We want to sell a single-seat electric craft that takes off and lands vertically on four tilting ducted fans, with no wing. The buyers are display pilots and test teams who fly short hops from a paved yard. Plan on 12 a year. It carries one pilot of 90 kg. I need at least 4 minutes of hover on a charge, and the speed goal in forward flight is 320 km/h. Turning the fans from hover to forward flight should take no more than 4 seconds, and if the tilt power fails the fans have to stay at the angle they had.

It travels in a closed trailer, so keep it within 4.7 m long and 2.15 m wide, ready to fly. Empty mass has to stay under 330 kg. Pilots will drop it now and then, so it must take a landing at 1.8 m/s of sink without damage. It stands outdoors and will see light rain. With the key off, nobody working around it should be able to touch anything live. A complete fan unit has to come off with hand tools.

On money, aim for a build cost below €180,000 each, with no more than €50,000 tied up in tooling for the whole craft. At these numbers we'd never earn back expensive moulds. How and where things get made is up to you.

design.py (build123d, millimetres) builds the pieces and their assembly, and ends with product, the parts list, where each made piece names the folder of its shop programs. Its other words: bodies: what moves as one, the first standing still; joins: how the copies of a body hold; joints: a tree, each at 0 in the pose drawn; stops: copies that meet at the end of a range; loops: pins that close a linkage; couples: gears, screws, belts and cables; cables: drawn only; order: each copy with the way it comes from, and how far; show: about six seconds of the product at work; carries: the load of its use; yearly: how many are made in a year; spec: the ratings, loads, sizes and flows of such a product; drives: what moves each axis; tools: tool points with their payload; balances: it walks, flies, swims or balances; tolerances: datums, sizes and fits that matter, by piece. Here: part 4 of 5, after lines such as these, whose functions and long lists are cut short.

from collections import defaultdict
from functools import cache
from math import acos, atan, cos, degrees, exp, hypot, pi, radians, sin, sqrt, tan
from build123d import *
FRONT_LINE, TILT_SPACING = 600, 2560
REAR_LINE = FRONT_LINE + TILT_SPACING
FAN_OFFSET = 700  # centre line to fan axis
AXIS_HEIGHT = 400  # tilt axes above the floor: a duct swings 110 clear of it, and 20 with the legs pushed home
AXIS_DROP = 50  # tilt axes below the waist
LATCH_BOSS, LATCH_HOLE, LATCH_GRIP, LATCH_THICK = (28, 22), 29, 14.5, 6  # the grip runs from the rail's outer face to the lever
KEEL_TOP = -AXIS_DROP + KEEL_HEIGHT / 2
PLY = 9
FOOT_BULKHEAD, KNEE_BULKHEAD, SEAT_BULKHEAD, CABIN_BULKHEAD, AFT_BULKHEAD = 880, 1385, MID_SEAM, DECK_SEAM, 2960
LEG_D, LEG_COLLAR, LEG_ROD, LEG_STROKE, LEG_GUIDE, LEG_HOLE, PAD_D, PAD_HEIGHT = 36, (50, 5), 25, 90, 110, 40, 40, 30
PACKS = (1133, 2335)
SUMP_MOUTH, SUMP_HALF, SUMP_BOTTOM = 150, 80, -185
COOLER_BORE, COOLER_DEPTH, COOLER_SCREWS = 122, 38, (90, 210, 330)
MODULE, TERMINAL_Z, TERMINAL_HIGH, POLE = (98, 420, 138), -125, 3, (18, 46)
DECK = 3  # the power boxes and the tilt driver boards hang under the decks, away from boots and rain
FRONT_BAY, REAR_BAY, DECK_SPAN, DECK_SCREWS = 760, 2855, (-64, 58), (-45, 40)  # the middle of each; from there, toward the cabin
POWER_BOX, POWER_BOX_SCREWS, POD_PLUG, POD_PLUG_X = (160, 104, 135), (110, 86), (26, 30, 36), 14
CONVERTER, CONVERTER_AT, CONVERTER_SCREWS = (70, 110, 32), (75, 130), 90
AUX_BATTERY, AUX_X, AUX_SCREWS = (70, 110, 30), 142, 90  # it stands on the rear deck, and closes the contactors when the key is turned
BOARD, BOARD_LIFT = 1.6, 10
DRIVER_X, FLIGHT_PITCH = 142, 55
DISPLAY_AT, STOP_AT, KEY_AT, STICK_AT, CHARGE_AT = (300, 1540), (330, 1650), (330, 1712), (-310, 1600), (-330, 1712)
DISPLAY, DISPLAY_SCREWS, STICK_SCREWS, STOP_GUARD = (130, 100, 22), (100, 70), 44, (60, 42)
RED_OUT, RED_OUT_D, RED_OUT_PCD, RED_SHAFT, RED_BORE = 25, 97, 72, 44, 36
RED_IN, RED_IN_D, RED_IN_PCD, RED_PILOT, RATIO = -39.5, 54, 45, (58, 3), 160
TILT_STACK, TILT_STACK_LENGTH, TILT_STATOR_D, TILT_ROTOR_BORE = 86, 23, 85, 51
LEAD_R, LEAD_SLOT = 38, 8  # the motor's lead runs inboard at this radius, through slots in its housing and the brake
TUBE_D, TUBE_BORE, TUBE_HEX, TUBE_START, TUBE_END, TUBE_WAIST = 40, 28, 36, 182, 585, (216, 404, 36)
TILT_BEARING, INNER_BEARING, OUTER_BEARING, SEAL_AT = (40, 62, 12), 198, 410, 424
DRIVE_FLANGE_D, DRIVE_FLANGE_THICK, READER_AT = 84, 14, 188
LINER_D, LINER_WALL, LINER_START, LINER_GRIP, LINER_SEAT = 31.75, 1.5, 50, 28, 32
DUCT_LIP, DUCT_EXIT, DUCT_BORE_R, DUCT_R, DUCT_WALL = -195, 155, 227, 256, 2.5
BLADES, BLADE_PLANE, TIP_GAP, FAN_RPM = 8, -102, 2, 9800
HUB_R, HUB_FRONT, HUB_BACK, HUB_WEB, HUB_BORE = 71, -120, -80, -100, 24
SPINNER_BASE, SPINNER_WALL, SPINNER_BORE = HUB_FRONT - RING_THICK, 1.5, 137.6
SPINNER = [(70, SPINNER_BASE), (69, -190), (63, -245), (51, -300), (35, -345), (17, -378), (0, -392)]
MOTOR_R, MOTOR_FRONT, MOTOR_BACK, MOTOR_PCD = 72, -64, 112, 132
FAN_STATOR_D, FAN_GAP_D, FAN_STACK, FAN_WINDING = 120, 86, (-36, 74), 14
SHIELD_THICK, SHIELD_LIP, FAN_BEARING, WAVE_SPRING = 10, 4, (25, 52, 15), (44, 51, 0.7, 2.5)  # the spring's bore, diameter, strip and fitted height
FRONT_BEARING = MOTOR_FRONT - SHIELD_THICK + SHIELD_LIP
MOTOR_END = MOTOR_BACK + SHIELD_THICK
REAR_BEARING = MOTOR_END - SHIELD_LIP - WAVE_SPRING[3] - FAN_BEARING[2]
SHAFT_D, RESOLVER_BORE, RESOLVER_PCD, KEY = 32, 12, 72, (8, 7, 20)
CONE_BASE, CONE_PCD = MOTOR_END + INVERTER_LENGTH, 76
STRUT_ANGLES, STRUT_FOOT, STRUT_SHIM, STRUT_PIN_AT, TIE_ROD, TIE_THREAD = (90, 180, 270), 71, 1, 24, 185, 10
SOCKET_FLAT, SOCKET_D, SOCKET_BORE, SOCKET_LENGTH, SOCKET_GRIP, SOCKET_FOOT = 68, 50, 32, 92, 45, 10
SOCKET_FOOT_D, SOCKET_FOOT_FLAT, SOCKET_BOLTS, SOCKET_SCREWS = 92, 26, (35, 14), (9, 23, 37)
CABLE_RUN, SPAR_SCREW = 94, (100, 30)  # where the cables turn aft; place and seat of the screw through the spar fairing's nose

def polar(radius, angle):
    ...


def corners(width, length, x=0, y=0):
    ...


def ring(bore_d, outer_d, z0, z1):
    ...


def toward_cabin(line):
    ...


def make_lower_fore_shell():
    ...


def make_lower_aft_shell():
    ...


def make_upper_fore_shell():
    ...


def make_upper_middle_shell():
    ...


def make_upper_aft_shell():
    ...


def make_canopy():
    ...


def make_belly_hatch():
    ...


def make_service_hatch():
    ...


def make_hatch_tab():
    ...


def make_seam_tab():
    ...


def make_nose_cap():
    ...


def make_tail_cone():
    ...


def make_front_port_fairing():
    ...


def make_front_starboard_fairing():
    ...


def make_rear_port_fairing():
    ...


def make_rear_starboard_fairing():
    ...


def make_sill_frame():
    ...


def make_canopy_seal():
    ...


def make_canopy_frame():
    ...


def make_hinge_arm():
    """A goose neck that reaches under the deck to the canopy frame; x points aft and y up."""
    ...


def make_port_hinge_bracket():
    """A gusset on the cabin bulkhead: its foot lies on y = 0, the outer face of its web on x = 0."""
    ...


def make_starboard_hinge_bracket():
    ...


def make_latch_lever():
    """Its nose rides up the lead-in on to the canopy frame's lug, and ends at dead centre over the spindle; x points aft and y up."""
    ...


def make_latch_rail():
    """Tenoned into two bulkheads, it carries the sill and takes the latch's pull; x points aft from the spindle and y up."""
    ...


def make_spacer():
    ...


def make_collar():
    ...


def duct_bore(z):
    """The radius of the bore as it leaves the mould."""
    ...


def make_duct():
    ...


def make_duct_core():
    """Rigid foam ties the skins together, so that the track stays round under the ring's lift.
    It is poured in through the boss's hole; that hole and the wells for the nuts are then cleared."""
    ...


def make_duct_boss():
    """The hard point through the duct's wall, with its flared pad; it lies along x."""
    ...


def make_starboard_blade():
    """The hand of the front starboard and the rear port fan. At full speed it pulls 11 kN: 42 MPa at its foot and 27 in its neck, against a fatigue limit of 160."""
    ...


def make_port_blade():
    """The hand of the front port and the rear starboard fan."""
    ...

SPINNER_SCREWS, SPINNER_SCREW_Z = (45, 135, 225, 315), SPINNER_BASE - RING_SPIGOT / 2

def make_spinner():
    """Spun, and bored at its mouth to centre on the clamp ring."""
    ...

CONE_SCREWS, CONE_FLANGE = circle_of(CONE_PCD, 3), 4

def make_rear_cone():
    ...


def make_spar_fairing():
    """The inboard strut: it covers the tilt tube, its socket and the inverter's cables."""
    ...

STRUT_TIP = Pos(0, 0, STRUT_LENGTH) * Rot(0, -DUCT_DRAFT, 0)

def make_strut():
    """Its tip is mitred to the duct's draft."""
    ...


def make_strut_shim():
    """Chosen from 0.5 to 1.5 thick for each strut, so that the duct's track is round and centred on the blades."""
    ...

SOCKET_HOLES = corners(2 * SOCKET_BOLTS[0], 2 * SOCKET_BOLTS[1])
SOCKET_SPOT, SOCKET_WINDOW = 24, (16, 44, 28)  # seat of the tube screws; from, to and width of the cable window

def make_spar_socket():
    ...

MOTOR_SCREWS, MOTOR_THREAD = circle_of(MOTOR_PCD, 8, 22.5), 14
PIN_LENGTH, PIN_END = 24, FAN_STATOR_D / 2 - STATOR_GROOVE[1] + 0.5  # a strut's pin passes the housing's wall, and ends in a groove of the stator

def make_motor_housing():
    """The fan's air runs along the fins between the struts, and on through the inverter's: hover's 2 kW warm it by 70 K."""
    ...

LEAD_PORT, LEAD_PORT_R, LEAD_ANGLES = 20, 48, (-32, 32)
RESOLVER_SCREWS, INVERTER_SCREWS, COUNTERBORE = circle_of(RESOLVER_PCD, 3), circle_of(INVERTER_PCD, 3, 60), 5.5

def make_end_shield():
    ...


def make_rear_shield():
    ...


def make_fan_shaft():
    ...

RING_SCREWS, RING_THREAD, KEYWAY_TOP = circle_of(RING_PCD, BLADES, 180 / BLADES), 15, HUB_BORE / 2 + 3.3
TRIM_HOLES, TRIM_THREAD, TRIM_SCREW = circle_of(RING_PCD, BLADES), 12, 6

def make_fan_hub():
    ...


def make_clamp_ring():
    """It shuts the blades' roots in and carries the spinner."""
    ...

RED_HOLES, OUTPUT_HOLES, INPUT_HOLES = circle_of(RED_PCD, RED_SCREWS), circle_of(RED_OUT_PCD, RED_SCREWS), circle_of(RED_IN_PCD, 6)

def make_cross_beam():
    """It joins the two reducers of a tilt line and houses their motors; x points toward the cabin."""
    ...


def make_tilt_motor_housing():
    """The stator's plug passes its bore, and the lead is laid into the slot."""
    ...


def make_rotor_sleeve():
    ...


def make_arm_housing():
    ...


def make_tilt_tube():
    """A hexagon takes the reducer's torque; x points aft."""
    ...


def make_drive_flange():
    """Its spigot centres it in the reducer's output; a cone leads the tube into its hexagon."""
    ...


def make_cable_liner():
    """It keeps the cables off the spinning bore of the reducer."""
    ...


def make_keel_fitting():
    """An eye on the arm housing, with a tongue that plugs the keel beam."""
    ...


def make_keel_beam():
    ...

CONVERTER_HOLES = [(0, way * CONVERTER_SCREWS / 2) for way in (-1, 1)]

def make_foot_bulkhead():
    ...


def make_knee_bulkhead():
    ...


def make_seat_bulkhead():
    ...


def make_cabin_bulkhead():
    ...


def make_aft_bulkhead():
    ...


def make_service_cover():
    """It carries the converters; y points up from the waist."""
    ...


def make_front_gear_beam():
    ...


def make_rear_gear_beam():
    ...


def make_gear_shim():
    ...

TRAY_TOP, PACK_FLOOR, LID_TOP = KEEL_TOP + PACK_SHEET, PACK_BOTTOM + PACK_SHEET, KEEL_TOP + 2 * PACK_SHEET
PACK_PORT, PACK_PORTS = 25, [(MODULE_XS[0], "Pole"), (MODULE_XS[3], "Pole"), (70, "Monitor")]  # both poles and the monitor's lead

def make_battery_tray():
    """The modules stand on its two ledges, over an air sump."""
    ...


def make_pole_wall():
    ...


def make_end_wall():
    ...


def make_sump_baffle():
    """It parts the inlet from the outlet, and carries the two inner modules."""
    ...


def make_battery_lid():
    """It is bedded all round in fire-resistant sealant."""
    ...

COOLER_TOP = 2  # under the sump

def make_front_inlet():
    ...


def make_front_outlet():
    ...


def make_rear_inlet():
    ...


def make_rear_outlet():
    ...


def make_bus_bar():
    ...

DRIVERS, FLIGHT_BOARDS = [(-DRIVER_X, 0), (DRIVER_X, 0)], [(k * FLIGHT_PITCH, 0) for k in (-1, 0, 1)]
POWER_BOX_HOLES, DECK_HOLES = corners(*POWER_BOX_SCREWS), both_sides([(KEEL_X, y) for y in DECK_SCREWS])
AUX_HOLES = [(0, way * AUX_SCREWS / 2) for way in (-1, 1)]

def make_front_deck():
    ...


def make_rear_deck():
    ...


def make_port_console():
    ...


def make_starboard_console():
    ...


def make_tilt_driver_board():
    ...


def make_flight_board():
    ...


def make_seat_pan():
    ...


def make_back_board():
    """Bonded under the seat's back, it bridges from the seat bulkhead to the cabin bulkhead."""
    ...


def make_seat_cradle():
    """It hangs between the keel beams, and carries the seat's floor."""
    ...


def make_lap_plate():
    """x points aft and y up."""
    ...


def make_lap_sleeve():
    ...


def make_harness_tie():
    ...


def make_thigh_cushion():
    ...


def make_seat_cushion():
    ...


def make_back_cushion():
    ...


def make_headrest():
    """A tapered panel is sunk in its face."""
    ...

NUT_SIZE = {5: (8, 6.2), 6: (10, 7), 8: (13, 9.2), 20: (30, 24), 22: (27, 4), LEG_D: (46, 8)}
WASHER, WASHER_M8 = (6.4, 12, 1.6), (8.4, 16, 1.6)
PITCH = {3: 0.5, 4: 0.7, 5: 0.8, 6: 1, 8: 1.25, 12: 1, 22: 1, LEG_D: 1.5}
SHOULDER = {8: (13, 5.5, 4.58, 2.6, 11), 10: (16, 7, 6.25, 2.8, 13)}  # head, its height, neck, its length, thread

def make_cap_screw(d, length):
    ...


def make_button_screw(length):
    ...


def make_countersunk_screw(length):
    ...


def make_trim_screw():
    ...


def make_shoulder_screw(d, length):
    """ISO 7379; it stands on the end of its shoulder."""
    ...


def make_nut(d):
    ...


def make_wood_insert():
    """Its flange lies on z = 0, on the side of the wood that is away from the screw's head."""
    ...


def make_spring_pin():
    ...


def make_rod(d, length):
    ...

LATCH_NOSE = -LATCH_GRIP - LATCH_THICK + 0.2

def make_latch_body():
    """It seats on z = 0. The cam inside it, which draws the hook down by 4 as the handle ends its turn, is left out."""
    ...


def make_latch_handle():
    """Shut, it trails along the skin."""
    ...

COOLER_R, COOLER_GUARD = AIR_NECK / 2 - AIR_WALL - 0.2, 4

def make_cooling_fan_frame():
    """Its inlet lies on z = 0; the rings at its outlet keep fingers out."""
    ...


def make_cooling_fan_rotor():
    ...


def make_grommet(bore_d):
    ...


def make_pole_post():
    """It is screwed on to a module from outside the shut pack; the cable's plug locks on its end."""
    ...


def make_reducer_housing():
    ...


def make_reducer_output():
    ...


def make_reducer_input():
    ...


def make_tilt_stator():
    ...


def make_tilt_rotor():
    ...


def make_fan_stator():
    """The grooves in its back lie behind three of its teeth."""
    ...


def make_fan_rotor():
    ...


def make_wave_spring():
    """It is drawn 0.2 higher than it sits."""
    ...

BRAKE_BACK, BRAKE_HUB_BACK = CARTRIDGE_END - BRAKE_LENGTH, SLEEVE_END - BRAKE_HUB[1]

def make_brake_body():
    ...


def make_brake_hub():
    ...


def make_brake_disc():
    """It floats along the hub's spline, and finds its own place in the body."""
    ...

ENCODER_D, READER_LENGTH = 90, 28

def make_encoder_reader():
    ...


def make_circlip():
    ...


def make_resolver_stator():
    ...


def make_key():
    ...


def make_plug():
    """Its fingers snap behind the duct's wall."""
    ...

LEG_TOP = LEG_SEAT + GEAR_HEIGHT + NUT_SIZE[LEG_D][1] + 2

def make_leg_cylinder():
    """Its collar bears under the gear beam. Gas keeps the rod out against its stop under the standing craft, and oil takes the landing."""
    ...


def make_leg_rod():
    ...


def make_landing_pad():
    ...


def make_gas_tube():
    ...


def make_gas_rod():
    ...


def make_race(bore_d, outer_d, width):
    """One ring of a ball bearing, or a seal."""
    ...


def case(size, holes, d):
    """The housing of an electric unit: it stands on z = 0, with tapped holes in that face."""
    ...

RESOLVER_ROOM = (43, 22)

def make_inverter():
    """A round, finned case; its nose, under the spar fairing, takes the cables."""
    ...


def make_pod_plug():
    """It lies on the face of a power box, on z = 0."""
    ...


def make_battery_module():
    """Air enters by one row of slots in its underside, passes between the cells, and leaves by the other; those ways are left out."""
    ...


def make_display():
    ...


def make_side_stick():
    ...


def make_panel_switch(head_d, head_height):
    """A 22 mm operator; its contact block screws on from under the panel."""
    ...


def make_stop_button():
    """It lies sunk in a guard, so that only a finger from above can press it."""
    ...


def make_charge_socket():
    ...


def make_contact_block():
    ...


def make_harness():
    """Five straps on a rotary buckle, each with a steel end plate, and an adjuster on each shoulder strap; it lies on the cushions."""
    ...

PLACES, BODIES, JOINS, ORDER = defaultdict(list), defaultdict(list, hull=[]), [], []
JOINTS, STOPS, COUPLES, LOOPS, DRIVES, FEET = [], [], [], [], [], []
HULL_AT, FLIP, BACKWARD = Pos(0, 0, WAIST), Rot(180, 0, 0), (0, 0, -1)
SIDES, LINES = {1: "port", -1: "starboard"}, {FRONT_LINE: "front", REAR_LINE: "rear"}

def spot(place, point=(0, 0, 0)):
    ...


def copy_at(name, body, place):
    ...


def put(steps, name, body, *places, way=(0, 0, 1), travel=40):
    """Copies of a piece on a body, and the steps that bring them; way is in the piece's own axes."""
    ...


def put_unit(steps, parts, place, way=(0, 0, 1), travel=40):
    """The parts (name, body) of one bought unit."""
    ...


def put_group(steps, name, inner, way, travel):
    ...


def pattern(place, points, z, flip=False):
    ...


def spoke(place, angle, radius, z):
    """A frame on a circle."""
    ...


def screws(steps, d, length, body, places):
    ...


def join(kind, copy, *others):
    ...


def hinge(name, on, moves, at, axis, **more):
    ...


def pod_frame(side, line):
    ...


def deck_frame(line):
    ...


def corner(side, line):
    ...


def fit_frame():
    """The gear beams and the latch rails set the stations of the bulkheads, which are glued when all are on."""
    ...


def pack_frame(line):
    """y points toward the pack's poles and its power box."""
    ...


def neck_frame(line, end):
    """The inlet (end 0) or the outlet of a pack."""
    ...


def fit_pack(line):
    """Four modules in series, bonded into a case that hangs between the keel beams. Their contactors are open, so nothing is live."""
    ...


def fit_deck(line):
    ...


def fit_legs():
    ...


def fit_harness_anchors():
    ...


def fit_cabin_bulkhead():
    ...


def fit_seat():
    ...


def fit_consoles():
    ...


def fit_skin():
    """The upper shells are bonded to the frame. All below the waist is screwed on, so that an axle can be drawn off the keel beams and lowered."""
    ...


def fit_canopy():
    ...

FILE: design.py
def fit_pod(side, line):
    """The motor is built first, then its spar, fan and struts; the duct goes over these, and the whole pod on to its tube."""
    name, place = corner(side, line), pod_frame(side, line)
    hand = side * toward_cabin(line)  # diagonal fans turn alike, so that their speeds give yaw apart from roll and pitch
    pod, fan, steps, spindle, wheel, shroud = name + " pod", name + " fan", [], [], [], []
    housing = put(steps, "Motor housing", pod, place)
    winding = put(steps, "Fan stator", pod, place, way=BACKWARD, travel=155)
    shaft = put(spindle, "Fan shaft", fan, place)
    magnets = put(spindle, "Fan rotor", fan, place, way=BACKWARD, travel=195)
    rings = [("Fan bearing inner ring", fan), ("Fan bearing outer ring", pod)]
    front = put_unit(spindle, rings, place * Pos(0, 0, FRONT_BEARING), BACKWARD, 65)
    rear = put_unit(spindle, rings, place * Pos(0, 0, REAR_BEARING), travel=40)
    put(spindle, "Key", fan, place, way=(1, 0, 0), travel=10)
    put_group(steps, name + " spindle", spindle, (0, -1, 0), 205)
    front_face, rear_face = place * Pos(0, 0, MOTOR_FRONT - SHIELD_THICK), place * Pos(0, 0, MOTOR_END) * FLIP
    join("press", put(steps, "End shield", pod, front_face, way=BACKWARD, travel=65), front[1])
    screws(steps, 5, 16, pod, pattern(front_face, MOTOR_SCREWS, COUNTERBORE, True))
    put(steps, "Wave spring", pod, place * Pos(0, 0, REAR_BEARING + FAN_BEARING[2]), travel=30)
    put(steps, "Rear shield", pod, rear_face, way=BACKWARD, travel=65)
    screws(steps, 5, 16, pod, pattern(rear_face, MOTOR_SCREWS, COUNTERBORE, True))
    lobes = put(steps, "Resolver rotor", fan, place * Pos(0, 0, MOTOR_END + 2), travel=16)
    put(steps, "Resolver stator", pod, place, travel=20)
    screws(steps, 4, 12, pod, pattern(place, RESOLVER_SCREWS, MOTOR_END + 3))
    put(steps, "Inverter", pod, place, travel=25)
    screws(steps, 5, 80, pod, pattern(place, INVERTER_SCREWS, CONE_BASE - COUNTERBORE))
    put(steps, "Rear cone", pod, place, travel=20)
    screws(steps, 4, 12, pod, pattern(place, CONE_SCREWS, CONE_BASE + CONE_FLANGE))
    socket = spoke(place, 0, SOCKET_FLAT, 0)
    put(steps, "Spar socket", pod, socket, travel=10)
    screws(steps, 6, 18, pod, pattern(socket, SOCKET_HOLES, SOCKET_FOOT))
    put(steps, "Spar fairing", pod, place, way=(1, 0, 0), travel=100)
    put(steps, "Screw M4x12", pod, place * Pos(SPAR_SCREW[0], 0, -SPAR_SCREW[1]) * FLIP, travel=40)

    put(wheel, "Fan hub", fan, place)
    put(wheel, SIDES[hand].capitalize() + " blade", fan, *[place * Rot(0, 0, 360 * k / BLADES) for k in range(BLADES)], way=BACKWARD, travel=45)
    put(wheel, "Clamp ring", fan, place, way=BACKWARD, travel=10)
    screws(wheel, 5, 20, fan, pattern(place, RING_SCREWS, SPINNER_BASE, True))
    put(wheel, "Trim screw", fan, *pattern(place, TRIM_HOLES[:1], SPINNER_BASE, True), *pattern(place, RING_SCREWS[4:5], HUB_BACK), travel=8)
    put_group(steps, name + " wheel", wheel, (0, -1, 0), 50)
    put(steps, "Washer M20", fan, place * Pos(0, 0, HUB_WEB) * FLIP, travel=42)
    put(steps, "Shaft nut", fan, place * Pos(0, 0, HUB_WEB - 3) * FLIP, travel=40)
    put(steps, "Spinner", fan, place, way=BACKWARD, travel=15)
    put(steps, "Button screw", fan, *[spoke(place, a, SPINNER[0][0], SPINNER_SCREW_Z) for a in SPINNER_SCREWS], travel=10)

    join("press", housing, *put(steps, "Spring pin", pod, *[spoke(place, a, PIN_END, STRUT_PIN_AT) * FLIP for a in STRUT_ANGLES], way=BACKWARD, travel=16))
    for foot in [spoke(place, a, STRUT_FOOT, 0) for a in STRUT_ANGLES]:
        join("glue", put(steps, "Strut", pod, foot, travel=12), put(steps, "Strut shim", pod, foot * STRUT_TIP, travel=5))
    duct, core = put(shroud, "Duct", pod, place), copy_at("Duct core", pod, place)
    shroud.append({"put": [core], "in_place": "poured"})
    boss = put(shroud, "Duct boss", pod, place, way=(1, 0, 0))
    put_group(steps, name + " shroud", shroud, (0, -1, 0), DUCT_EXIT - SPINNER[-1][1] + 10)
    ties = [spoke(place, a, duct_bore(WASHER[1] / 2) + DUCT_WALL, 0) for a in STRUT_ANGLES]
    put(steps, "Tie rod", pod, *[spoke(place, a, STRUT_FOOT - TIE_THREAD + TIE_ROD, 0) for a in STRUT_ANGLES], travel=200)
    put(steps, "Washer M6", pod, *ties, travel=30)
    put(steps, "Nut M6", pod, *[tie * Pos(0, 0, WASHER[2]) for tie in ties], travel=30)
    join("snap", duct, *put(steps, "Hole plug", pod, *[spoke(place, a, DUCT_R, 0) for a in STRUT_ANGLES], travel=11))
    put_group(ORDER, name + " pod", steps, (side, 0, 0), 160)
    put(ORDER, "Screw M6x10", pod, *[spoke(socket, 0, SOCKET_SPOT, SOCKET_LENGTH - at) for at in SOCKET_SCREWS], travel=180)

    for pair in ((core, duct), (boss, duct), (lobes, shaft), (magnets, shaft)):
        join("glue", *pair)
    join("press", winding, housing)
    join("press", shaft, front[0], rear[0])
    hinge(fan, pod, fan, spot(place), [0, -hand, 0])
    DRIVES.append({"joint": fan, "by": [winding, magnets], "rated": 50, "peak": 70, "speed": FAN_RPM * 6, "brake": False})


fit_frame()
for tilt_line in LINES:
    fit_pack(tilt_line)
    fit_deck(tilt_line)
fit_legs()
fit_harness_anchors()
fit_cabin_bulkhead()
fit_seat()
fit_consoles()
fit_skin()
fit_canopy()
for tilt_line in LINES:
    for pod_side in SIDES:
        fit_pod(pod_side, tilt_line)


# ---------------------------------------------------------------- Cables
# Rails
#   690 V (800 V full), 255 A in hover and 440 A at peak: two packs in parallel, each with half of that in 35 mm2 to the power box of its axle. Every module has its
#   own fuse and contactor, so that the poles are dead with the key off. Two pairs of 16 mm2, one under each keel beam, join the boxes; each is fused at both ends.
#   Each inverter has two lanes, each with its own fuse, pair of 10 mm2, logic supply, CAN bus and winding: 32 A a lane in hover and 55 A at peak (3.2 and 5.5 A/mm2).
#   The charge socket takes 12 A from a charger on the ground, through a contactor of its own. The rail floats, and its insulation is watched.
#   48 V, 2 x 20 A: two converters -> fuse blocks in the power boxes -> four tilt driver boards (10 A each), the inverters' logic, three flight boards, display, stick and packs.
#   The converters are dead until the contactors close. The key therefore switches the auxiliary battery (48 V, 1 Ah, 10 A) on to that rail, through the rear power box;
#   it feeds the avionics and the contactors' coils, which close in turn, and is charged from the rail once the converters run.
#   On each tilt driver board: 48 V, 0.3 A switched to the brake, which closes without power; 12 V for the gate drivers; from that, a switching regulator gives 5 V, 0.5 A
#   for the sensors and logic. No fan depends on that board.
# Loads and inputs
#   Inverter: four feeds and two signal cables from its power box, through the tilt tube and the spar. They belong to the pod, are drawn through the tube by a cord
#   as the pod slides on, and are then latched into their plug, at the cross beam's window.
#   Fan motor: three phase leads of 10 mm2 (60 A at peak) and a thermistor lead from each winding, through the rear shield. Resolver: one lead to the inverter over it.
#   The inverter reports the windings' temperature over CAN, and the display calls the pilot down by its screen and a tone in the headset.
#   Tilt motor and its Hall sensors, brake and ring encoder: one lead each from the driver board.
#   Pack: one monitor lead to its power box, with the 48 V for its contactors and for its cooling fan, which the monitor switches.
#   Auxiliary battery: one lead to the rear power box, with its 48 V and its key input.
#   Gyros, accelerometers and barometer lie on the flight boards; both CAN buses run with every 48 V loom, and end in 120 ohms in each power box.
#   Stop button and key switch have two poles each, in two loops, one to each power box. Either opens both loops, and so cuts all eight drives;
#   one loop alone, as when a wire breaks, only gives a warning. The shields of the orange cables bond every motor and case to the frame.
# The small plugs, terminal covers, ties at the bulkheads, edge guards in the metal windows and the slack of the leads to the cover are left out

CABLES = []
HIGH, LOW, SIGNAL = "#e8690f rubber", "black rubber", "grey rubber"
BEND, FEED_D, FEED_PITCH, SIGNAL_D, SIGNAL_UP, PHASE_D, POLE_D, TRUNK_D = 3.25, 8.8, 9, 5, 10.2, 6, 14.4, 10.2
TRUNK_Z, LEAD_Z, LEAD_LANES = -112, -126, ((212, -14), (222, -27))  # a lane: its distance from the centre line, and where it enters a power box
DRIVER_PLUGS = {"supply": (0, 36), "motor": (-28, -36), "brake": (-2, -36), "encoder": (20, -36)}
FLIGHT_PLUG = (0, 31)


def points_in(place, *points, body="hull"):
    return [(body, Vector(spot(place, point))) for point in points]


def lay(d, finish, way, thickest=0):
    """A cable through corners (body, point), each rounded to the least bend of the thickest cable in its bundle."""
    points = [point for _, point in way]
    runs = [(b - a).normalized() for a, b in zip(points, points[1:])]
    through = [(*way[0], runs[0])]
    for (body, point), u, v in zip(way[1:], runs, runs[1:]):
        angle, radius = radians(u.get_angle(v)), BEND * max(d, thickest)
        if angle < 0.01:
            through.append((body, point, u))
            continue
        inward, start = (v - u * u.dot(v)).normalized(), point - u * radius * tan(angle / 2)
        count = 1 + int(angle / 0.55)
        for a in [angle * k / count for k in range(count + 1)]:
            through.append((body, start + (u * sin(a) + inward * (1 - cos(a))) * radius, u * cos(a) + inward * sin(a)))
    through.append((*way[-1], runs[-1]))
    CABLES.append({"d": d, "finish": finish, "through": [[body, [round(c, 2) for c in p], [round(c, 4) for c in u]] for body, p, u in through]})


def bay_station(line, toward=0.0):
    return (FRONT_BAY if line == FRONT_LINE else REAR_BAY) + toward_cabin(line) * toward


def wire_corner(side, line):
    cabin, pod, bay = toward_cabin(line), corner(side, line) + " pod", abs(line - bay_station(line))

    def near(*points, body="hull"):
        """Points outboard from the centre line, toward the cabin from the tilt line, and above it."""
        return points_in(Pos(0, line, AXIS_HEIGHT), *[(side * x, cabin * y, z) for x, y, z in points], body=body)

    def plug(name):
        x, y = DRIVER_PLUGS[name]
        return DRIVER_X - side * cabin * x, bay + y

    def up_to(name, z):
        return (*plug(name), z), (*plug(name), KEEL_TOP + DECK + AXIS_DROP - BOARD_LIFT - BOARD)
    bundle = [(FEED_D, HIGH, *at) for at in corners(FEED_PITCH, FEED_PITCH)] + [(SIGNAL_D, SIGNAL, 0, way * SIGNAL_UP) for way in (-1, 1)]
    for d, finish, aft, up in bundle:
        x, y, run = POD_PLUG_X + cabin * aft, cabin * aft, FAN_OFFSET - CABLE_RUN - aft
        lay(d, finish, near((x, bay - POWER_BOX[1] / 2 - POD_PLUG[1], up), (x, y, up), (LINER_START + 10, y, up))
            + near((TUBE_END - 60, y, up), (run, y, up), (run, cabin * MOTOR_END, up), body=pod), FEED_D)
    for angle in LEAD_ANGLES:
        for d, finish, out, across in [(PHASE_D, HIGH, 1, k * (PHASE_D + 0.2)) for k in (-1, 0, 1)] + [(3, SIGNAL, 6.5, 0)]:
            lay(d, finish, points_in(pod_frame(side, line) * Rot(0, 0, angle), *[(LEAD_PORT_R + out, across, z) for z in (FAN_STACK[1] + FAN_WINDING, MOTOR_END)], body=pod))
    lay(4, SIGNAL, points_in(pod_frame(side, line), *[(*polar(r, 60), MOTOR_END + 12) for r in (26, RESOLVER_ROOM[0])], body=pod))
    lay(6, LOW, near((TILT_STACK - 5.5, LEAD_R, 0), (34, LEAD_R, 0), (34, 84, 0), (plug("motor")[0], 84, -10), *up_to("motor", -10)))
    lay(4, LOW, near((BRAKE_BACK, 36, -18), (32.5, 36, -18), (32.5, 84, -18), (plug("brake")[0], 84, -26), *up_to("brake", -26)))
    lay(4, SIGNAL, near((READER_AT, ENCODER_D / 2 + READER_LENGTH, 0), (READER_AT, 90, 0), *up_to("encoder", 8)))
    lay(8, LOW, near((POWER_BOX[0] / 2, plug("supply")[1], -8), *up_to("supply", -8)))


def from_box(side, line, lane, z):
    """From the side of a power box, out to a lane under the keel beam."""
    return [(side * x, bay_station(line, lane[1]), z) for x in (POWER_BOX[0] / 2, lane[0])]


def wire_pack(line):
    place, pack = pack_frame(line), PACKS[line == REAR_LINE]
    box = abs(pack - bay_station(line))
    for x, lead in PACK_PORTS:
        if lead == "Pole":
            post, wall = MODULE[1] / 2 + TERMINAL_HIGH + POLE[1], x / abs(x) * POWER_BOX[0] / 2
            lay(POLE_D, HIGH, points_in(place, (x, post, TERMINAL_Z), (x, box - 22, TERMINAL_Z), (wall, box - 22, TERMINAL_Z)))
        else:
            lay(SIGNAL_D, SIGNAL, points_in(place, (x, MODULE[1] / 2, TERMINAL_Z), (x, box - POWER_BOX[1] / 2, TERMINAL_Z)))
    lay(4, LOW, points_in(neck_frame(line, 1), (28, 58, COOLER_TOP), (28, 58, SUMP_BOTTOM - PACK_FLOOR)))


def wire_cabin():
    floor, contacts, face = KEEL_TOP + DECK, KEEL_TOP - 42, bay_station(REAR_LINE, POWER_BOX[1] / 2)
    for line in LINES:
        wire_pack(line)
    for side in SIDES:
        for d, finish, lane in ((TRUNK_D, HIGH, (212, -14)), (TRUNK_D, HIGH, (223.5, -27)), (8, LOW, (234, -40))):
            lay(d, finish, points_in(HULL_AT, *from_box(side, FRONT_LINE, lane, TRUNK_Z), *from_box(side, REAR_LINE, lane, TRUNK_Z)[::-1]))
        for d, finish, x in ((6, HIGH, side * 55), (8, LOW, side * 70)):
            back = CABIN_BULKHEAD - PLY / 2 + CONVERTER[2]
            lay(d, finish, points_in(HULL_AT, (x, back, 110), (x, back + 62, 110), (x, back + 62, -75), (x, face, -75)))
        for line in LINES:
            wire_corner(side, line)
    out, y = POWER_BOX[1] / 2 + 30, FLIGHT_PLUG[1]
    for x, _ in FLIGHT_BOARDS:
        lay(6, SIGNAL, points_in(deck_frame(REAR_LINE), (x, POWER_BOX[1] / 2, -20), (x, out, -20), (x, out, 45), (x, y, 45), (x, y, BOARD_LIFT + BOARD)))
    x, z = POWER_BOX[0] / 2 - 8, DECK + AUX_BATTERY[2] / 2
    lay(6, LOW, points_in(deck_frame(REAR_LINE), (AUX_X, AUX_BATTERY[1] / 2, z), (AUX_X, out, z), (AUX_X, out, -40), (x, out, -40), (x, POWER_BOX[1] / 2, -40)))
    inner, outer = LEAD_LANES
    for d, finish, line, lane, (x, y), z in ((5, SIGNAL, FRONT_LINE, outer, DISPLAY_AT, floor), (5, LOW, FRONT_LINE, inner, STOP_AT, contacts), (5, LOW, REAR_LINE, inner, KEY_AT, contacts),
                                             (5, SIGNAL, FRONT_LINE, inner, (STICK_AT[0], STICK_AT[1] - 4), floor), (5, SIGNAL, REAR_LINE, inner, (STICK_AT[0], STICK_AT[1] + 4), floor),
                                             (7, HIGH, REAR_LINE, outer, CHARGE_AT, KEEL_TOP - 14)):
        side = 1 if x > 0 else -1
        lay(d, finish, points_in(HULL_AT, *from_box(side, line, lane, LEAD_Z), (side * lane[0], y, LEAD_Z), (x, y, LEAD_Z), (x, y, z)))
    lay(6, LOW, points_in(HULL_AT, (KEY_AT[0], KEY_AT[1] - 20, contacts + 12), (STOP_AT[0], STOP_AT[1] + 20, contacts + 12)))


wire_cabin()

if __name__ == "__main__":
    assembly = Compound(children=[
        *[place * piece for piece in [make_lower_fore_shell()] for place in PLACES["Lower fore shell"]],  # Lower fore shell
        *[place * piece for piece in [make_lower_aft_shell()] for place in PLACES["Lower aft shell"]],  # Lower aft shell
        *[place * piece for piece in [make_upper_fore_shell()] for place in PLACES["Upper fore shell"]],  # Upper fore shell
        *[place * piece for piece in [make_upper_middle_shell()] for place in PLACES["Upper middle shell"]],  # Upper middle shell
        *[place * piece for piece in [make_upper_aft_shell()] for place in PLACES["Upper aft shell"]],  # Upper aft shell
        *[place * piece for piece in [make_nose_cap()] for place in PLACES["Nose cap"]],  # Nose cap
        *[place * piece for piece in [make_tail_cone()] for place in PLACES["Tail cone"]],  # Tail cone
        *[place * piece for piece in [make_belly_hatch()] for place in PLACES["Belly hatch"]],  # Belly hatch
        *[place * piece for piece in [make_service_hatch()] for place in PLACES["Service hatch"]],  # Service hatch
        *[place * piece for piece in [make_hatch_tab()] for place in PLACES["Hatch tab"]],  # Hatch tab
        *[place * piece for piece in [make_seam_tab()] for place in PLACES["Seam tab"]],  # Seam tab
        *[place * piece for piece in [make_front_port_fairing()] for place in PLACES["Front port fairing"]],  # Front port fairing
        *[place * piece for piece in [make_front_starboard_fairing()] for place in PLACES["Front starboard fairing"]],  # Front starboard fairing
        *[place * piece for piece in [make_rear_port_fairing()] for place in PLACES["Rear port fairing"]],  # Rear port fairing
        *[place * piece for piece in [make_rear_starboard_fairing()] for place in PLACES["Rear starboard fairing"]],  # Rear starboard fairing
        *[place * piece for piece in [make_sill_frame()] for place in PLACES["Sill frame"]],  # Sill frame
        *[place * piece for piece in [make_canopy_seal()] for place in PLACES["Canopy seal"]],  # Canopy seal
        *[place * piece for piece in [make_canopy_frame()] for place in PLACES["Canopy frame"]],  # Canopy frame
        *[place * piece for piece in [make_canopy()] for place in PLACES["Canopy"]],  # Canopy
        *[place * piece for piece in [make_hinge_arm()] for place in PLACES["Hinge arm"]],  # Hinge arm
        *[place * piece for piece in [make_port_hinge_bracket()] for place in PLACES["Port hinge bracket"]],  # Port hinge bracket
        *[place * piece for piece in [make_starboard_hinge_bracket()] for place in PLACES["Starboard hinge bracket"]],  # Starboard hinge bracket
        *[place * piece for piece in [make_latch_lever()] for place in PLACES["Latch lever"]],  # Latch lever
        *[place * piece for piece in [make_latch_rail()] for place in PLACES["Latch rail"]],  # Latch rail
        *[place * piece for piece in [make_spacer()] for place in PLACES["Spacer"]],  # Spacer
        *[place * piece for piece in [make_collar()] for place in PLACES["Collar"]],  # Collar
        *[place * piece for piece in [make_duct()] for place in PLACES["Duct"]],  # Duct
        *[place * piece for piece in [make_duct_core()] for place in PLACES["Duct core"]],  # Duct core
        *[place * piece for piece in [make_duct_boss()] for place in PLACES["Duct boss"]],  # Duct boss
        *[place * piece for piece in [make_spar_fairing()] for place in PLACES["Spar fairing"]],  # Spar fairing
        *[place * piece for piece in [make_strut()] for place in PLACES["Strut"]],  # Strut
        *[place * piece for piece in [make_strut_shim()] for place in PLACES["Strut shim"]],  # Strut shim
        *[place * piece for piece in [make_spar_socket()] for place in PLACES["Spar socket"]],  # Spar socket
        *[place * piece for piece in [make_motor_housing()] for place in PLACES["Motor housing"]],  # Motor housing
        *[place * piece for piece in [make_end_shield()] for place in PLACES["End shield"]],  # End shield
        *[place * piece for piece in [make_rear_shield()] for place in PLACES["Rear shield"]],  # Rear shield
        *[place * piece for piece in [make_rear_cone()] for place in PLACES["Rear cone"]],  # Rear cone
        *[place * piece for piece in [make_fan_shaft()] for place in PLACES["Fan shaft"]],  # Fan shaft
        *[place * piece for piece in [make_fan_hub()] for place in PLACES["Fan hub"]],  # Fan hub
        *[place * piece for piece in [make_port_blade()] for place in PLACES["Port blade"]],  # Port blade
        *[place * piece for piece in [make_starboard_blade()] for place in PLACES["Starboard blade"]],  # Starboard blade
        *[place * piece for piece in [make_clamp_ring()] for place in PLACES["Clamp ring"]],  # Clamp ring
        *[place * piece for piece in [make_spinner()] for place in PLACES["Spinner"]],  # Spinner
        *[place * piece for piece in [make_cross_beam()] for place in PLACES["Cross beam"]],  # Cross beam
        *[place * piece for piece in [make_tilt_motor_housing()] for place in PLACES["Tilt motor housing"]],  # Tilt motor housing
        *[place * piece for piece in [make_rotor_sleeve()] for place in PLACES["Rotor sleeve"]],  # Rotor sleeve
        *[place * piece for piece in [make_drive_flange()] for place in PLACES["Drive flange"]],  # Drive flange
        *[place * piece for piece in [make_arm_housing()] for place in PLACES["Arm housing"]],  # Arm housing
        *[place * piece for piece in [make_tilt_tube()] for place in PLACES["Tilt tube"]],  # Tilt tube
        *[place * piece for piece in [make_cable_liner()] for place in PLACES["Cable liner"]],  # Cable liner
        *[place * piece for piece in [make_keel_fitting()] for place in PLACES["Keel fitting"]],  # Keel fitting
        *[place * piece for piece in [make_keel_beam()] for place in PLACES["Keel beam"]],  # Keel beam
        *[place * piece for piece in [make_front_gear_beam()] for place in PLACES["Front gear beam"]],  # Front gear beam
        *[place * piece for piece in [make_rear_gear_beam()] for place in PLACES["Rear gear beam"]],  # Rear gear beam
        *[place * piece for piece in [make_gear_shim()] for place in PLACES["Gear shim"]],  # Gear shim
        *[place * piece for piece in [make_foot_bulkhead()] for place in PLACES["Foot bulkhead"]],  # Foot bulkhead
        *[place * piece for piece in [make_knee_bulkhead()] for place in PLACES["Knee bulkhead"]],  # Knee bulkhead
        *[place * piece for piece in [make_seat_bulkhead()] for place in PLACES["Seat bulkhead"]],  # Seat bulkhead
        *[place * piece for piece in [make_cabin_bulkhead()] for place in PLACES["Cabin bulkhead"]],  # Cabin bulkhead
        *[place * piece for piece in [make_aft_bulkhead()] for place in PLACES["Aft bulkhead"]],  # Aft bulkhead
        *[place * piece for piece in [make_service_cover()] for place in PLACES["Service cover"]],  # Service cover
        *[place * piece for piece in [make_battery_tray()] for place in PLACES["Battery tray"]],  # Battery tray
        *[place * piece for piece in [make_pole_wall()] for place in PLACES["Pole wall"]],  # Pole wall
        *[place * piece for piece in [make_end_wall()] for place in PLACES["End wall"]],  # End wall
        *[place * piece for piece in [make_sump_baffle()] for place in PLACES["Sump baffle"]],  # Sump baffle
        *[place * piece for piece in [make_front_inlet()] for place in PLACES["Front inlet"]],  # Front inlet
        *[place * piece for piece in [make_front_outlet()] for place in PLACES["Front outlet"]],  # Front outlet
        *[place * piece for piece in [make_rear_inlet()] for place in PLACES["Rear inlet"]],  # Rear inlet
        *[place * piece for piece in [make_rear_outlet()] for place in PLACES["Rear outlet"]],  # Rear outlet
        *[place * piece for piece in [make_battery_lid()] for place in PLACES["Battery lid"]],  # Battery lid
        *[place * piece for piece in [make_bus_bar()] for place in PLACES["Bus bar"]],  # Bus bar
        *[place * piece for piece in [make_front_deck()] for place in PLACES["Front deck"]],  # Front deck
        *[place * piece for piece in [make_rear_deck()] for place in PLACES["Rear deck"]],  # Rear deck
        *[place * piece for piece in [make_port_console()] for place in PLACES["Port console"]],  # Port console
        *[place * piece for piece in [make_starboard_console()] for place in PLACES["Starboard console"]],  # Starboard console
        *[place * piece for piece in [make_tilt_driver_board()] for place in PLACES["Tilt driver board"]],  # Tilt driver board
        *[place * piece for piece in [make_flight_board()] for place in PLACES["Flight board"]],  # Flight board
        *[place * piece for piece in [make_seat_pan()] for place in PLACES["Seat pan"]],  # Seat pan
        *[place * piece for piece in [make_back_board()] for place in PLACES["Back board"]],  # Back board
        *[place * piece for piece in [make_seat_cradle()] for place in PLACES["Seat cradle"]],  # Seat cradle
        *[place * piece for piece in [make_lap_plate()] for place in PLACES["Lap plate"]],  # Lap plate
        *[place * piece for piece in [make_lap_sleeve()] for place in PLACES["Lap sleeve"]],  # Lap sleeve
        *[place * piece for piece in [make_harness_tie()] for place in PLACES["Harness tie"]],  # Harness tie
        *[place * piece for piece in [make_thigh_cushion()] for place in PLACES["Thigh cushion"]],  # Thigh cushion
        *[place * piece for piece in [make_seat_cushion()] for place in PLACES["Seat cushion"]],  # Seat cushion
        *[place * piece for piece in [make_back_cushion()] for place in PLACES["Back cushion"]],  # Back cushion
        *[place * piece for piece in [make_headrest()] for place in PLACES["Headrest"]],  # Headrest
        *[place * piece for piece in [make_reducer_housing()] for place in PLACES["Reducer housing"]],  # Reducer housing
        *[place * piece for piece in [make_reducer_output()] for place in PLACES["Reducer output"]],  # Reducer output
        *[place * piece for piece in [make_reducer_input()] for place in PLACES["Reducer input"]],  # Reducer input
        *[place * piece for piece in [make_tilt_stator()] for place in PLACES["Tilt stator"]],  # Tilt stator
        *[place * piece for piece in [make_tilt_rotor()] for place in PLACES["Tilt rotor"]],  # Tilt rotor
        *[place * piece for piece in [make_brake_body()] for place in PLACES["Brake body"]],  # Brake body
        *[place * piece for piece in [make_brake_hub()] for place in PLACES["Brake hub"]],  # Brake hub
        *[place * piece for piece in [make_brake_disc()] for place in PLACES["Brake disc"]],  # Brake disc
        *[place * piece for piece in [make_encoder_reader()] for place in PLACES["Encoder reader"]],  # Encoder reader
        *[place * piece for piece in [make_circlip()] for place in PLACES["Circlip"]],  # Circlip
        *[place * piece for piece in [make_fan_stator()] for place in PLACES["Fan stator"]],  # Fan stator
        *[place * piece for piece in [make_fan_rotor()] for place in PLACES["Fan rotor"]],  # Fan rotor
        *[place * piece for piece in [make_wave_spring()] for place in PLACES["Wave spring"]],  # Wave spring
        *[place * piece for piece in [make_resolver_stator()] for place in PLACES["Resolver stator"]],  # Resolver stator
        *[place * piece for piece in [make_key()] for place in PLACES["Key"]],  # Key
        *[place * piece for piece in [make_leg_cylinder()] for place in PLACES["Leg cylinder"]],  # Leg cylinder
        *[place * piece for piece in [make_leg_rod()] for place in PLACES["Leg rod"]],  # Leg rod
        *[place * piece for piece in [make_landing_pad()] for place in PLACES["Landing pad"]],  # Landing pad
        *[place * piece for piece in [make_inverter()] for place in PLACES["Inverter"]],  # Inverter
        *[place * piece for piece in [make_battery_module()] for place in PLACES["Battery module"]],  # Battery module
        *[place * piece for piece in [make_display()] for place in PLACES["Display"]],  # Display
        *[place * piece for piece in [make_side_stick()] for place in PLACES["Side stick"]],  # Side stick
        *[place * piece for piece in [make_contact_block()] for place in PLACES["Contact block"]],  # Contact block
        *[place * piece for piece in [make_harness()] for place in PLACES["Harness"]],  # Harness
        *[place * piece for piece in [make_charge_socket()] for place in PLACES["Charge socket"]],  # Charge socket
        *[place * piece for piece in [make_latch_body()] for place in PLACES["Latch body"]],  # Latch body
        *[place * piece for piece in [make_latch_handle()] for place in PLACES["Latch handle"]],  # Latch handle
        *[place * piece for piece in [make_cooling_fan_frame()] for place in PLACES["Cooling fan frame"]],  # Cooling fan frame
        *[place * piece for piece in [make_cooling_fan_rotor()] for place in PLACES["Cooling fan rotor"]],  # Cooling fan rotor
        *[place * piece for piece in [make_wood_insert()] for place in PLACES["Wood insert"]],  # Wood insert
        *[place * piece for piece in [ring(DRIVE_FLANGE_D, ENCODER_D, READER_AT - 5, READER_AT + 5)] for place in PLACES["Encoder ring"]],  # Encoder ring
        *[place * piece for piece in [make_race(TILT_BEARING[0], 47, TILT_BEARING[2])] for place in PLACES["Tilt bearing inner ring"]],  # Tilt bearing inner ring
        *[place * piece for piece in [make_race(47.2, TILT_BEARING[1], TILT_BEARING[2])] for place in PLACES["Tilt bearing outer ring"]],  # Tilt bearing outer ring
        *[place * piece for piece in [make_race(TUBE_D, TILT_BEARING[1], 7)] for place in PLACES["Shaft seal"]],  # Shaft seal
        *[place * piece for piece in [make_race(FAN_BEARING[0], 33.6, FAN_BEARING[2])] for place in PLACES["Fan bearing inner ring"]],  # Fan bearing inner ring
        *[place * piece for piece in [make_race(33.8, FAN_BEARING[1], FAN_BEARING[2])] for place in PLACES["Fan bearing outer ring"]],  # Fan bearing outer ring
        *[place * piece for piece in [make_rod(6, TIE_ROD)] for place in PLACES["Tie rod"]],  # Tie rod
        *[place * piece for piece in [make_race(RESOLVER_BORE, 32, 14)] for place in PLACES["Resolver rotor"]],  # Resolver rotor
        *[place * piece for piece in [make_plug()] for place in PLACES["Hole plug"]],  # Hole plug
        *[place * piece for piece in [make_spring_pin()] for place in PLACES["Spring pin"]],  # Spring pin
        *[place * piece for piece in [make_gas_tube()] for place in PLACES["Gas spring tube"]],  # Gas spring tube
        *[place * piece for piece in [make_gas_rod()] for place in PLACES["Gas spring rod"]],  # Gas spring rod
        *[place * piece for piece in [case(POWER_BOX, corners(*POWER_BOX_SCREWS), 5)] for place in PLACES["Power box"]],  # Power box
        *[place * piece for piece in [make_pod_plug()] for place in PLACES["Pod plug"]],  # Pod plug
        *[place * piece for piece in [case(CONVERTER, CONVERTER_HOLES, 5)] for place in PLACES["Converter"]],  # Converter
        *[place * piece for piece in [case(AUX_BATTERY, AUX_HOLES, 5)] for place in PLACES["Auxiliary battery"]],  # Auxiliary battery
        *[place * piece for piece in [make_pole_post()] for place in PLACES["Pole post"]],  # Pole post
        *[place * piece for piece in [make_stop_button()] for place in PLACES["Stop button"]],  # Stop button
        *[place * piece for piece in [make_panel_switch(20, 26)] for place in PLACES["Key switch"]],  # Key switch
        *[place * piece for piece in [ring(3, 4.2, 0, BOARD_LIFT)] for place in PLACES["Standoff"]],  # Standoff
        *[place * piece for piece in [ring(*WASHER[:2], 0, WASHER[2])] for place in PLACES["Washer M6"]],  # Washer M6
        *[place * piece for piece in [ring(*WASHER_M8[:2], 0, WASHER_M8[2])] for place in PLACES["Washer M8"]],  # Washer M8
        *[place * piece for piece in [ring(21, 37, 0, 3)] for place in PLACES["Washer M20"]],  # Washer M20
        *[place * piece for piece in [make_grommet(POLE[0])] for place in PLACES["Pole grommet"]],  # Pole grommet
        *[place * piece for piece in [make_grommet(SIGNAL_D + 0.2)] for place in PLACES["Monitor grommet"]],  # Monitor grommet
        *[place * piece for piece in [make_nut(22)] for place in PLACES["Panel nut"]],  # Panel nut
        *[place * piece for piece in [make_nut(LEG_D)] for place in PLACES["Leg nut"]],  # Leg nut
        *[place * piece for piece in [make_nut(20)] for place in PLACES["Shaft nut"]],  # Shaft nut
        *[place * piece for piece in [make_nut(5)] for place in PLACES["Nut M5"]],  # Nut M5
        *[place * piece for piece in [make_nut(6)] for place in PLACES["Nut M6"]],  # Nut M6
        *[place * piece for piece in [make_nut(8)] for place in PLACES["Nut M8"]],  # Nut M8

        *[place * piece for piece in [make_button_screw(8)] for place in PLACES["Button screw"]],  # Button screw
        *[place * piece for piece in [make_trim_screw()] for place in PLACES["Trim screw"]],  # Trim screw
        *[place * piece for piece in [make_countersunk_screw(10)] for place in PLACES["Countersunk screw"]],  # Countersunk screw
        *[place * piece for piece in [make_shoulder_screw(8, 12)] for place in PLACES["Shoulder screw 8x12"]],  # Shoulder screw 8x12
        *[place * piece for piece in [make_shoulder_screw(8, 40)] for place in PLACES["Shoulder screw 8x40"]],  # Shoulder screw 8x40
        *[place * piece for piece in [make_shoulder_screw(10, 10)] for place in PLACES["Shoulder screw 10x10"]],  # Shoulder screw 10x10
        *[place * piece for piece in [make_cap_screw(3, 6)] for place in PLACES["Screw M3x6"]],  # Screw M3x6
        *[place * piece for piece in [make_cap_screw(4, 12)] for place in PLACES["Screw M4x12"]],  # Screw M4x12
        *[place * piece for piece in [make_cap_screw(4, 30)] for place in PLACES["Screw M4x30"]],  # Screw M4x30
        *[place * piece for piece in [make_cap_screw(4, 60)] for place in PLACES["Screw M4x60"]],  # Screw M4x60
        *[place * piece for piece in [make_cap_screw(5, 8)] for place in PLACES["Screw M5x8"]],  # Screw M5x8
        *[place * piece for piece in [make_cap_screw(5, 10)] for place in PLACES["Screw M5x10"]],  # Screw M5x10
        *[place * piece for piece in [make_cap_screw(5, 12)] for place in PLACES["Screw M5x12"]],  # Screw M5x12
        *[place * piece for piece in [make_cap_screw(5, 16)] for place in PLACES["Screw M5x16"]],  # Screw M5x16
        *[place * piece for piece in [make_cap_screw(5, 20)] for place in PLACES["Screw M5x20"]],  # Screw M5x20
        *[place * piece for piece in [make_cap_screw(5, 25)] for place in PLACES["Screw M5x25"]],  # Screw M5x25
        *[place * piece for piece in [make_cap_screw(5, 80)] for place in PLACES["Screw M5x80"]],  # Screw M5x80
        *[place * piece for piece in [make_cap_screw(6, 10)] for place in PLACES["Screw M6x10"]],  # Screw M6x10
        *[place * piece for piece in [make_cap_screw(6, 12)] for place in PLACES["Screw M6x12"]],  # Screw M6x12
        *[place * piece for piece in [make_cap_screw(6, 18)] for place in PLACES["Screw M6x18"]],  # Screw M6x18
        *[place * piece for piece in [make_cap_screw(6, 25)] for place in PLACES["Screw M6x25"]],  # Screw M6x25
        *[place * piece for piece in [make_cap_screw(6, 30)] for place in PLACES["Screw M6x30"]],  # Screw M6x30
        *[place * piece for piece in [make_cap_screw(8, 16)] for place in PLACES["Screw M8x16"]],  # Screw M8x16
        *[place * piece for piece in [make_cap_screw(8, 20)] for place in PLACES["Screw M8x20"]],  # Screw M8x20
        *[place * piece for piece in [make_cap_screw(8, 35)] for place in PLACES["Screw M8x35"]],  # Screw M8x35
        *[place * piece for piece in [make_cap_screw(8, 40)] for place in PLACES["Screw M8x40"]],  # Screw M8x40
    ])

# ---------------------------------------------------------------- Product


def made(material, finish, *names, **more):
    return {name: {"folder": name.lower().replace(" ", "_"), "material": material, "finish": finish, **more} for name in names}


def thread(d, start, way, depth, male=False):
    return {"male": male, "d": d, "pitch": PITCH[d], "from": [round(v, 3) for v in Vector(start)], "to": [round(v, 3) for v in Vector(start) + Vector(way) * depth]}


def tapped(d, points, z, depth):
    return [thread(d, (x, y, z), (0, 0, 1), depth) for x, y in points]


def unit(name, material, finish, grams, *threads, **more):
    return {"bought": name, "material": material, "finish": finish, "grams": grams, **({"threads": list(threads)} if threads else {}), **more}


def shoulder_screw(d, length):
    return unit(f"shoulder screw {d} x {length}, M{d - 2}, ISO 7379, 12.9", "alloy steel 42CrMo4", "blackened steel", round(0.0062 * d * d * (length + 2.25 * d), 1),
                thread(d - 2, (0, 0, -SHOULDER[d][3]), BACKWARD, SHOULDER[d][4] - SHOULDER[d][3], True))


WHITE, BLACK = "#f2f2f4 paint", "#17171c paint"
AL_6061, AL_7075, AL_5052, STEEL = "aluminium 6061-T6", "aluminium 7075-T6", "aluminium 5052-H32", "alloy steel 42CrMo4"
REDUCER = "strain wave reducer, hollow unit 32, 160 to 1, 137 N m, bore 36"
TILT_MOTOR = "frameless torque motor 85 x 23, bore 51, 48 V, 2.4 N m, Hall sensors"
FAN_MOTOR = "frameless motor 120 x 110, bore 32, two windings, 50 N m, 10000 rpm at 600 V, thermistors, grooved stack"
BRAKE, RESOLVER = "spring-applied hollow brake with splined hub, 4 N m, 48 V, bore 36, 100 x 24", "frameless resolver, size 21, bore 12"
ENCODER, GAS_SPRING = "absolute magnetic ring encoder 84 x 90 with M12 reader, SSI", "gas spring with eyes 8/18, stroke 150, length 385, 400 N"
LATCH = "quarter-turn compression latch, barrel 22 x 20, square 8, grip 14.5, pull-up 4, 3500 N, self-locking handle with stops"
COOLING_FAN = "round axial fan 136 x 38 with guard, 48 V, 25 W, 330 m3/h, IP68, tapped M4"
TILT_RINGS, FAN_RINGS = "sealed ball bearing 61908-2RS, 40 x 62 x 12", "sealed ball bearing 6205-2RZ/C3, 25 x 52 x 15, 14000 rpm"
LEG = "oleo-pneumatic shock strut 25/36, stroke 90, 1.5 kN preload, 3.7 kN at 2 m/s, collar and thread M36 x 1.5"
POWER_UNIT = "power distribution unit 800 V, 450 A, with its plugs: contactors with coil supply, precharge, fuses, charge input, insulation monitor, 48 V fuse block"
TERMINALS = [thread(6, (0, way * (MODULE[1] / 2 + TERMINAL_HIGH), TERMINAL_Z - PACK_FLOOR), (0, -way, 0), 14) for way in (-1, 1)]
PANEL_THREAD = (22, (0, 0, -DECK), BACKWARD, 14)

PIECES = {
    **made("ABS", WHITE, "Lower fore shell", "Lower aft shell", "Upper fore shell", "Upper middle shell", "Upper aft shell", "Belly hatch", "Service hatch"),
    **made("PA12", WHITE, "Nose cap", "Tail cone", "Front port fairing", "Front starboard fairing", "Rear port fairing", "Rear starboard fairing", "Duct boss", "Spar fairing"),
    **made("PA12", BLACK, "Rear cone"),
    **made(AL_5052, BLACK, "Spinner"),
    **made(AL_7075, "black anodised aluminium", "Port blade", "Starboard blade"),
    **made("PA6", WHITE, "Duct"),
    **made("acrylic", "#5c5872 clear", "Canopy"),
    **made("foam", "black rubber", "Canopy seal"),
    **made("aluminium 6063-T6", WHITE, "Strut"),
    **made("aluminium 6063-T6", "aluminium", "Seam tab", "Front inlet", "Front outlet", "Rear inlet", "Rear outlet"),
    **made(AL_5052, WHITE, "Sill frame"),
    **made(AL_6061, WHITE, "Canopy frame"),
    **made(AL_5052, "aluminium", "Battery tray", "Pole wall", "End wall", "Sump baffle", "Battery lid", "Seat cradle", "Service cover", "Strut shim", "Harness tie"),
    **made(AL_5052, "dark grey paint", "Seat pan"),
    **made(AL_6061, "dark grey paint", "Port console", "Starboard console"),
    **made(AL_6061, "aluminium", "Hatch tab", "Hinge arm", "Port hinge bracket", "Starboard hinge bracket", "Front deck", "Rear deck", "Keel beam", "Cross beam",
           "Tilt motor housing", "Rotor sleeve", "Front gear beam", "Rear gear beam", "Lap plate"),
    **made(AL_6061, "black anodised aluminium", "Motor housing", "End shield", "Rear shield"),
    **made(AL_7075, "aluminium", "Spar socket", "Fan hub", "Clamp ring", "Drive flange", "Arm housing", "Keel fitting", "Latch lever"),
    **made(STEEL, "steel", "Fan shaft", "Tilt tube", "Collar"),
    **made("acetal (POM)", "white plastic", "Spacer"),
    **made("PVC", "grey plastic", "Cable liner"),
    **made("plywood", "dark grey paint", "Foot bulkhead", "Knee bulkhead", "Seat bulkhead", "Cabin bulkhead", "Aft bulkhead", "Back board", "Latch rail"),
    **made("copper", "copper", "Bus bar"),
    **made(AL_5052, "aluminium", "Gear shim"),
    **made(AL_7075, "aluminium", "Lap sleeve"),
    **made("FR4", "green", "Tilt driver board", "Flight board"),
    **made("foam", "#8c2622 plastic", "Thigh cushion", "Seat cushion", "Back cushion"),
    **made("foam", "#2a2a2e plastic", "Headrest"),
    "Reducer housing": unit(REDUCER, "steel C45", "steel", 3060),
    "Reducer output": unit(REDUCER, "steel C45", "steel", 900, *tapped(5, OUTPUT_HOLES, RED_OUT, -7.5)),
    "Reducer input": unit(REDUCER, "steel C45", "steel", 400, *tapped(4, INPUT_HOLES, RED_IN, 4.5)),
    "Tilt stator": unit(TILT_MOTOR, "electrical steel M270-35A", "copper", 464),
    "Tilt rotor": unit(TILT_MOTOR, "steel C45", "steel", 191),
    "Brake body": unit(BRAKE, "steel C45", "zinc steel", 520),
    "Brake hub": unit(BRAKE, "steel C45", "blackened steel", 48),
    "Brake disc": unit(BRAKE, AL_6061, "dark grey paint", 22),
    "Encoder ring": unit(ENCODER, "stainless steel 430", "blackened steel", 55),
    "Encoder reader": unit(ENCODER, "stainless steel 303", "steel", 15, thread(12, (ENCODER_D / 2 + 0.5, 0, READER_AT), (1, 0, 0), READER_LENGTH - 6.5, True)),
    "Tilt bearing inner ring": unit(TILT_RINGS, "bearing steel 100Cr6", "steel", 40),
    "Tilt bearing outer ring": unit(TILT_RINGS, "bearing steel 100Cr6", "steel", 72),
    "Shaft seal": unit("radial shaft seal 40 x 62 x 7, DIN 3760", "rubber NBR", "black rubber", 22),
    "Circlip": unit("external circlip DIN 471 40 x 1.75", "spring steel", "blackened steel", 6, flexible=True),
    "Fan stator": unit(FAN_MOTOR, "electrical steel M270-35A", "copper", 4900),
    "Fan rotor": unit(FAN_MOTOR, "electrical steel M270-35A", "steel", 2300),
    "Fan bearing inner ring": unit(FAN_RINGS, "bearing steel 100Cr6", "steel", 45),
    "Fan bearing outer ring": unit(FAN_RINGS, "bearing steel 100Cr6", "steel", 85),
    "Wave spring": unit("bearing preload wave spring 44 x 51 x 0.7, gap type, four waves, free height 3.9, 250 N at 2.5", "spring steel", "blackened steel", 2.8, flexible=True),
    "Tie rod": {"bought": f"ROD M6x{TIE_ROD}"},
    "Resolver stator": unit(RESOLVER, "electrical steel M270-35A", "steel", 150),
    "Resolver rotor": unit(RESOLVER, "electrical steel M270-35A", "steel", 65),
    "Key": unit("parallel key DIN 6885 A 8 x 7 x 20", "steel C45", "steel", 8),
    "Duct core": unit("two-part rigid polyurethane pour foam, 48 kg/m3, for 10.5 litres", "foam", "#e6d9a8 plastic", 505),
    "Hole plug": unit(f"hole plug 16 mm, low head 20, panel {DUCT_WALL}", "PA6", "white plastic", 1, flexible=True),
    "Leg cylinder": unit(LEG, AL_7075, "black anodised aluminium", 500, thread(LEG_D, (0, 0, LEG_TOP), BACKWARD, 14, True)),
    "Leg rod": unit(LEG, STEEL, "chrome", 260, *tapped(8, [(0, 0)], PAD_HEIGHT, 24)),
    "Leg nut": unit("thin lock nut M36 x 1.5, 46 across, 8 thick", AL_7075, "aluminium", 18, *tapped(LEG_D, [(0, 0)], 0, NUT_SIZE[LEG_D][1])),
    "Landing pad": unit("rubber buffer 40 x 30, stud M8 x 20", "rubber NR", "black rubber", 62, thread(8, (0, 0, 0), (0, 0, 1), 20, True)),
    "Gas spring tube": unit(GAS_SPRING, "mild steel S235", "black paint", 133),
    "Gas spring rod": unit(GAS_SPRING, "steel C45", "chrome", 95),
    "Battery module": unit("air-cooled lithium-ion battery module 48s, 173 V, 14 Ah, 20 C at peak, with contactor, fuse, monitor, protection, thermistors and fan output 48 V",
                           "PC-ABS V0", "dark grey plastic", 11600, *TERMINALS),
    "Pole post": unit("insulated pole post 18 x 46 with touch-proof plug for 35 mm2, 1000 V, 250 A, stud M6", "PA6-GF30 V0", "#e8690f plastic", 45, thread(6, (0, 0, 0), BACKWARD, 10, True)),
    "Inverter": unit("round air-cooled motor inverter 800 V, two lanes of 70 A, resolver input, two thermistor inputs, two CAN buses, logic 48 V, IP67", AL_6061, "black anodised aluminium", 2000,
                     *tapped(4, CONE_SCREWS, CONE_BASE, -10)),
    "Power box": unit(POWER_UNIT, AL_6061, "aluminium", 1880, *tapped(5, POWER_BOX_HOLES, 0, 12)),
    "Pod plug": unit(POWER_UNIT, "PA6-GF30 V0", "#e8690f plastic", 60),
    "Converter": unit("isolated DC converter 800 V to 48 V, 1000 W", AL_6061, "black anodised aluminium", 480, *tapped(5, CONVERTER_HOLES, 0, 12)),
    "Auxiliary battery": unit("lithium-ion auxiliary battery 13s, 48 V, 1 Ah, 10 A, in a case with charger, key input, protection, fuse and thermistor",
                              AL_6061, "black anodised aluminium", 420, *tapped(5, AUX_HOLES, 0, 12)),
    "Display": unit("flight display 5 inch, 48 V, CAN, with warning tone for a headset", "PC-ABS", "black plastic", 300, *tapped(4, corners(*DISPLAY_SCREWS), 0, 9.6)),
    "Side stick": unit("force-sensing side stick, four axes, CAN", "PA6-GF30", "black plastic", 350, *tapped(4, corners(STICK_SCREWS, STICK_SCREWS), 0, 9.6)),
    "Stop button": unit("emergency stop operator 22 mm, mushroom 40, in a guard collar", "PA6", "red plastic", 60, thread(*PANEL_THREAD, True)),
    "Key switch": unit("key switch operator 22 mm", "zinc", "chrome", 60, thread(*PANEL_THREAD, True)),
    "Contact block": unit("contact block for a 22 mm operator, two poles, 48 V 4 A", "PA6", "black plastic", 30, thread(*PANEL_THREAD)),
    "Harness": unit("five-point harness, 50 mm webbing, rotary buckle", "fabric", "#b8b8bc fabric", 900),
    "Charge socket": unit("charge socket 22 mm, 800 V 16 A, touch-proof, with pilot contact and cap", "PA6", "black plastic", 40, thread(*PANEL_THREAD, True)),
    "Panel nut": unit("panel nut M22 x 1, 27 across, 4 thick", "brass C360", "nickel", 8, *tapped(22, [(0, 0)], 0, NUT_SIZE[22][1])),
    "Latch body": unit(LATCH, "stainless steel 316", "steel", 100, thread(22, (0, 0, 0), BACKWARD, LATCH_GRIP - 0.3, True)),
    "Latch handle": unit(LATCH, "stainless steel 316", WHITE, 130, *tapped(6, [(0, 0)], LATCH_NOSE, 13)),
    "Cooling fan frame": unit(COOLING_FAN, "aluminium A380", "black paint", 240,
                              *[thread(4, (*polar(COOLER_R, a), COOLER_DEPTH / 2), (*polar(-1, a), 0), COOLER_R - COOLER_BORE / 2) for a in COOLER_SCREWS]),
    "Cooling fan rotor": unit(COOLING_FAN, "PBT-GF30", "dark grey plastic", 124),
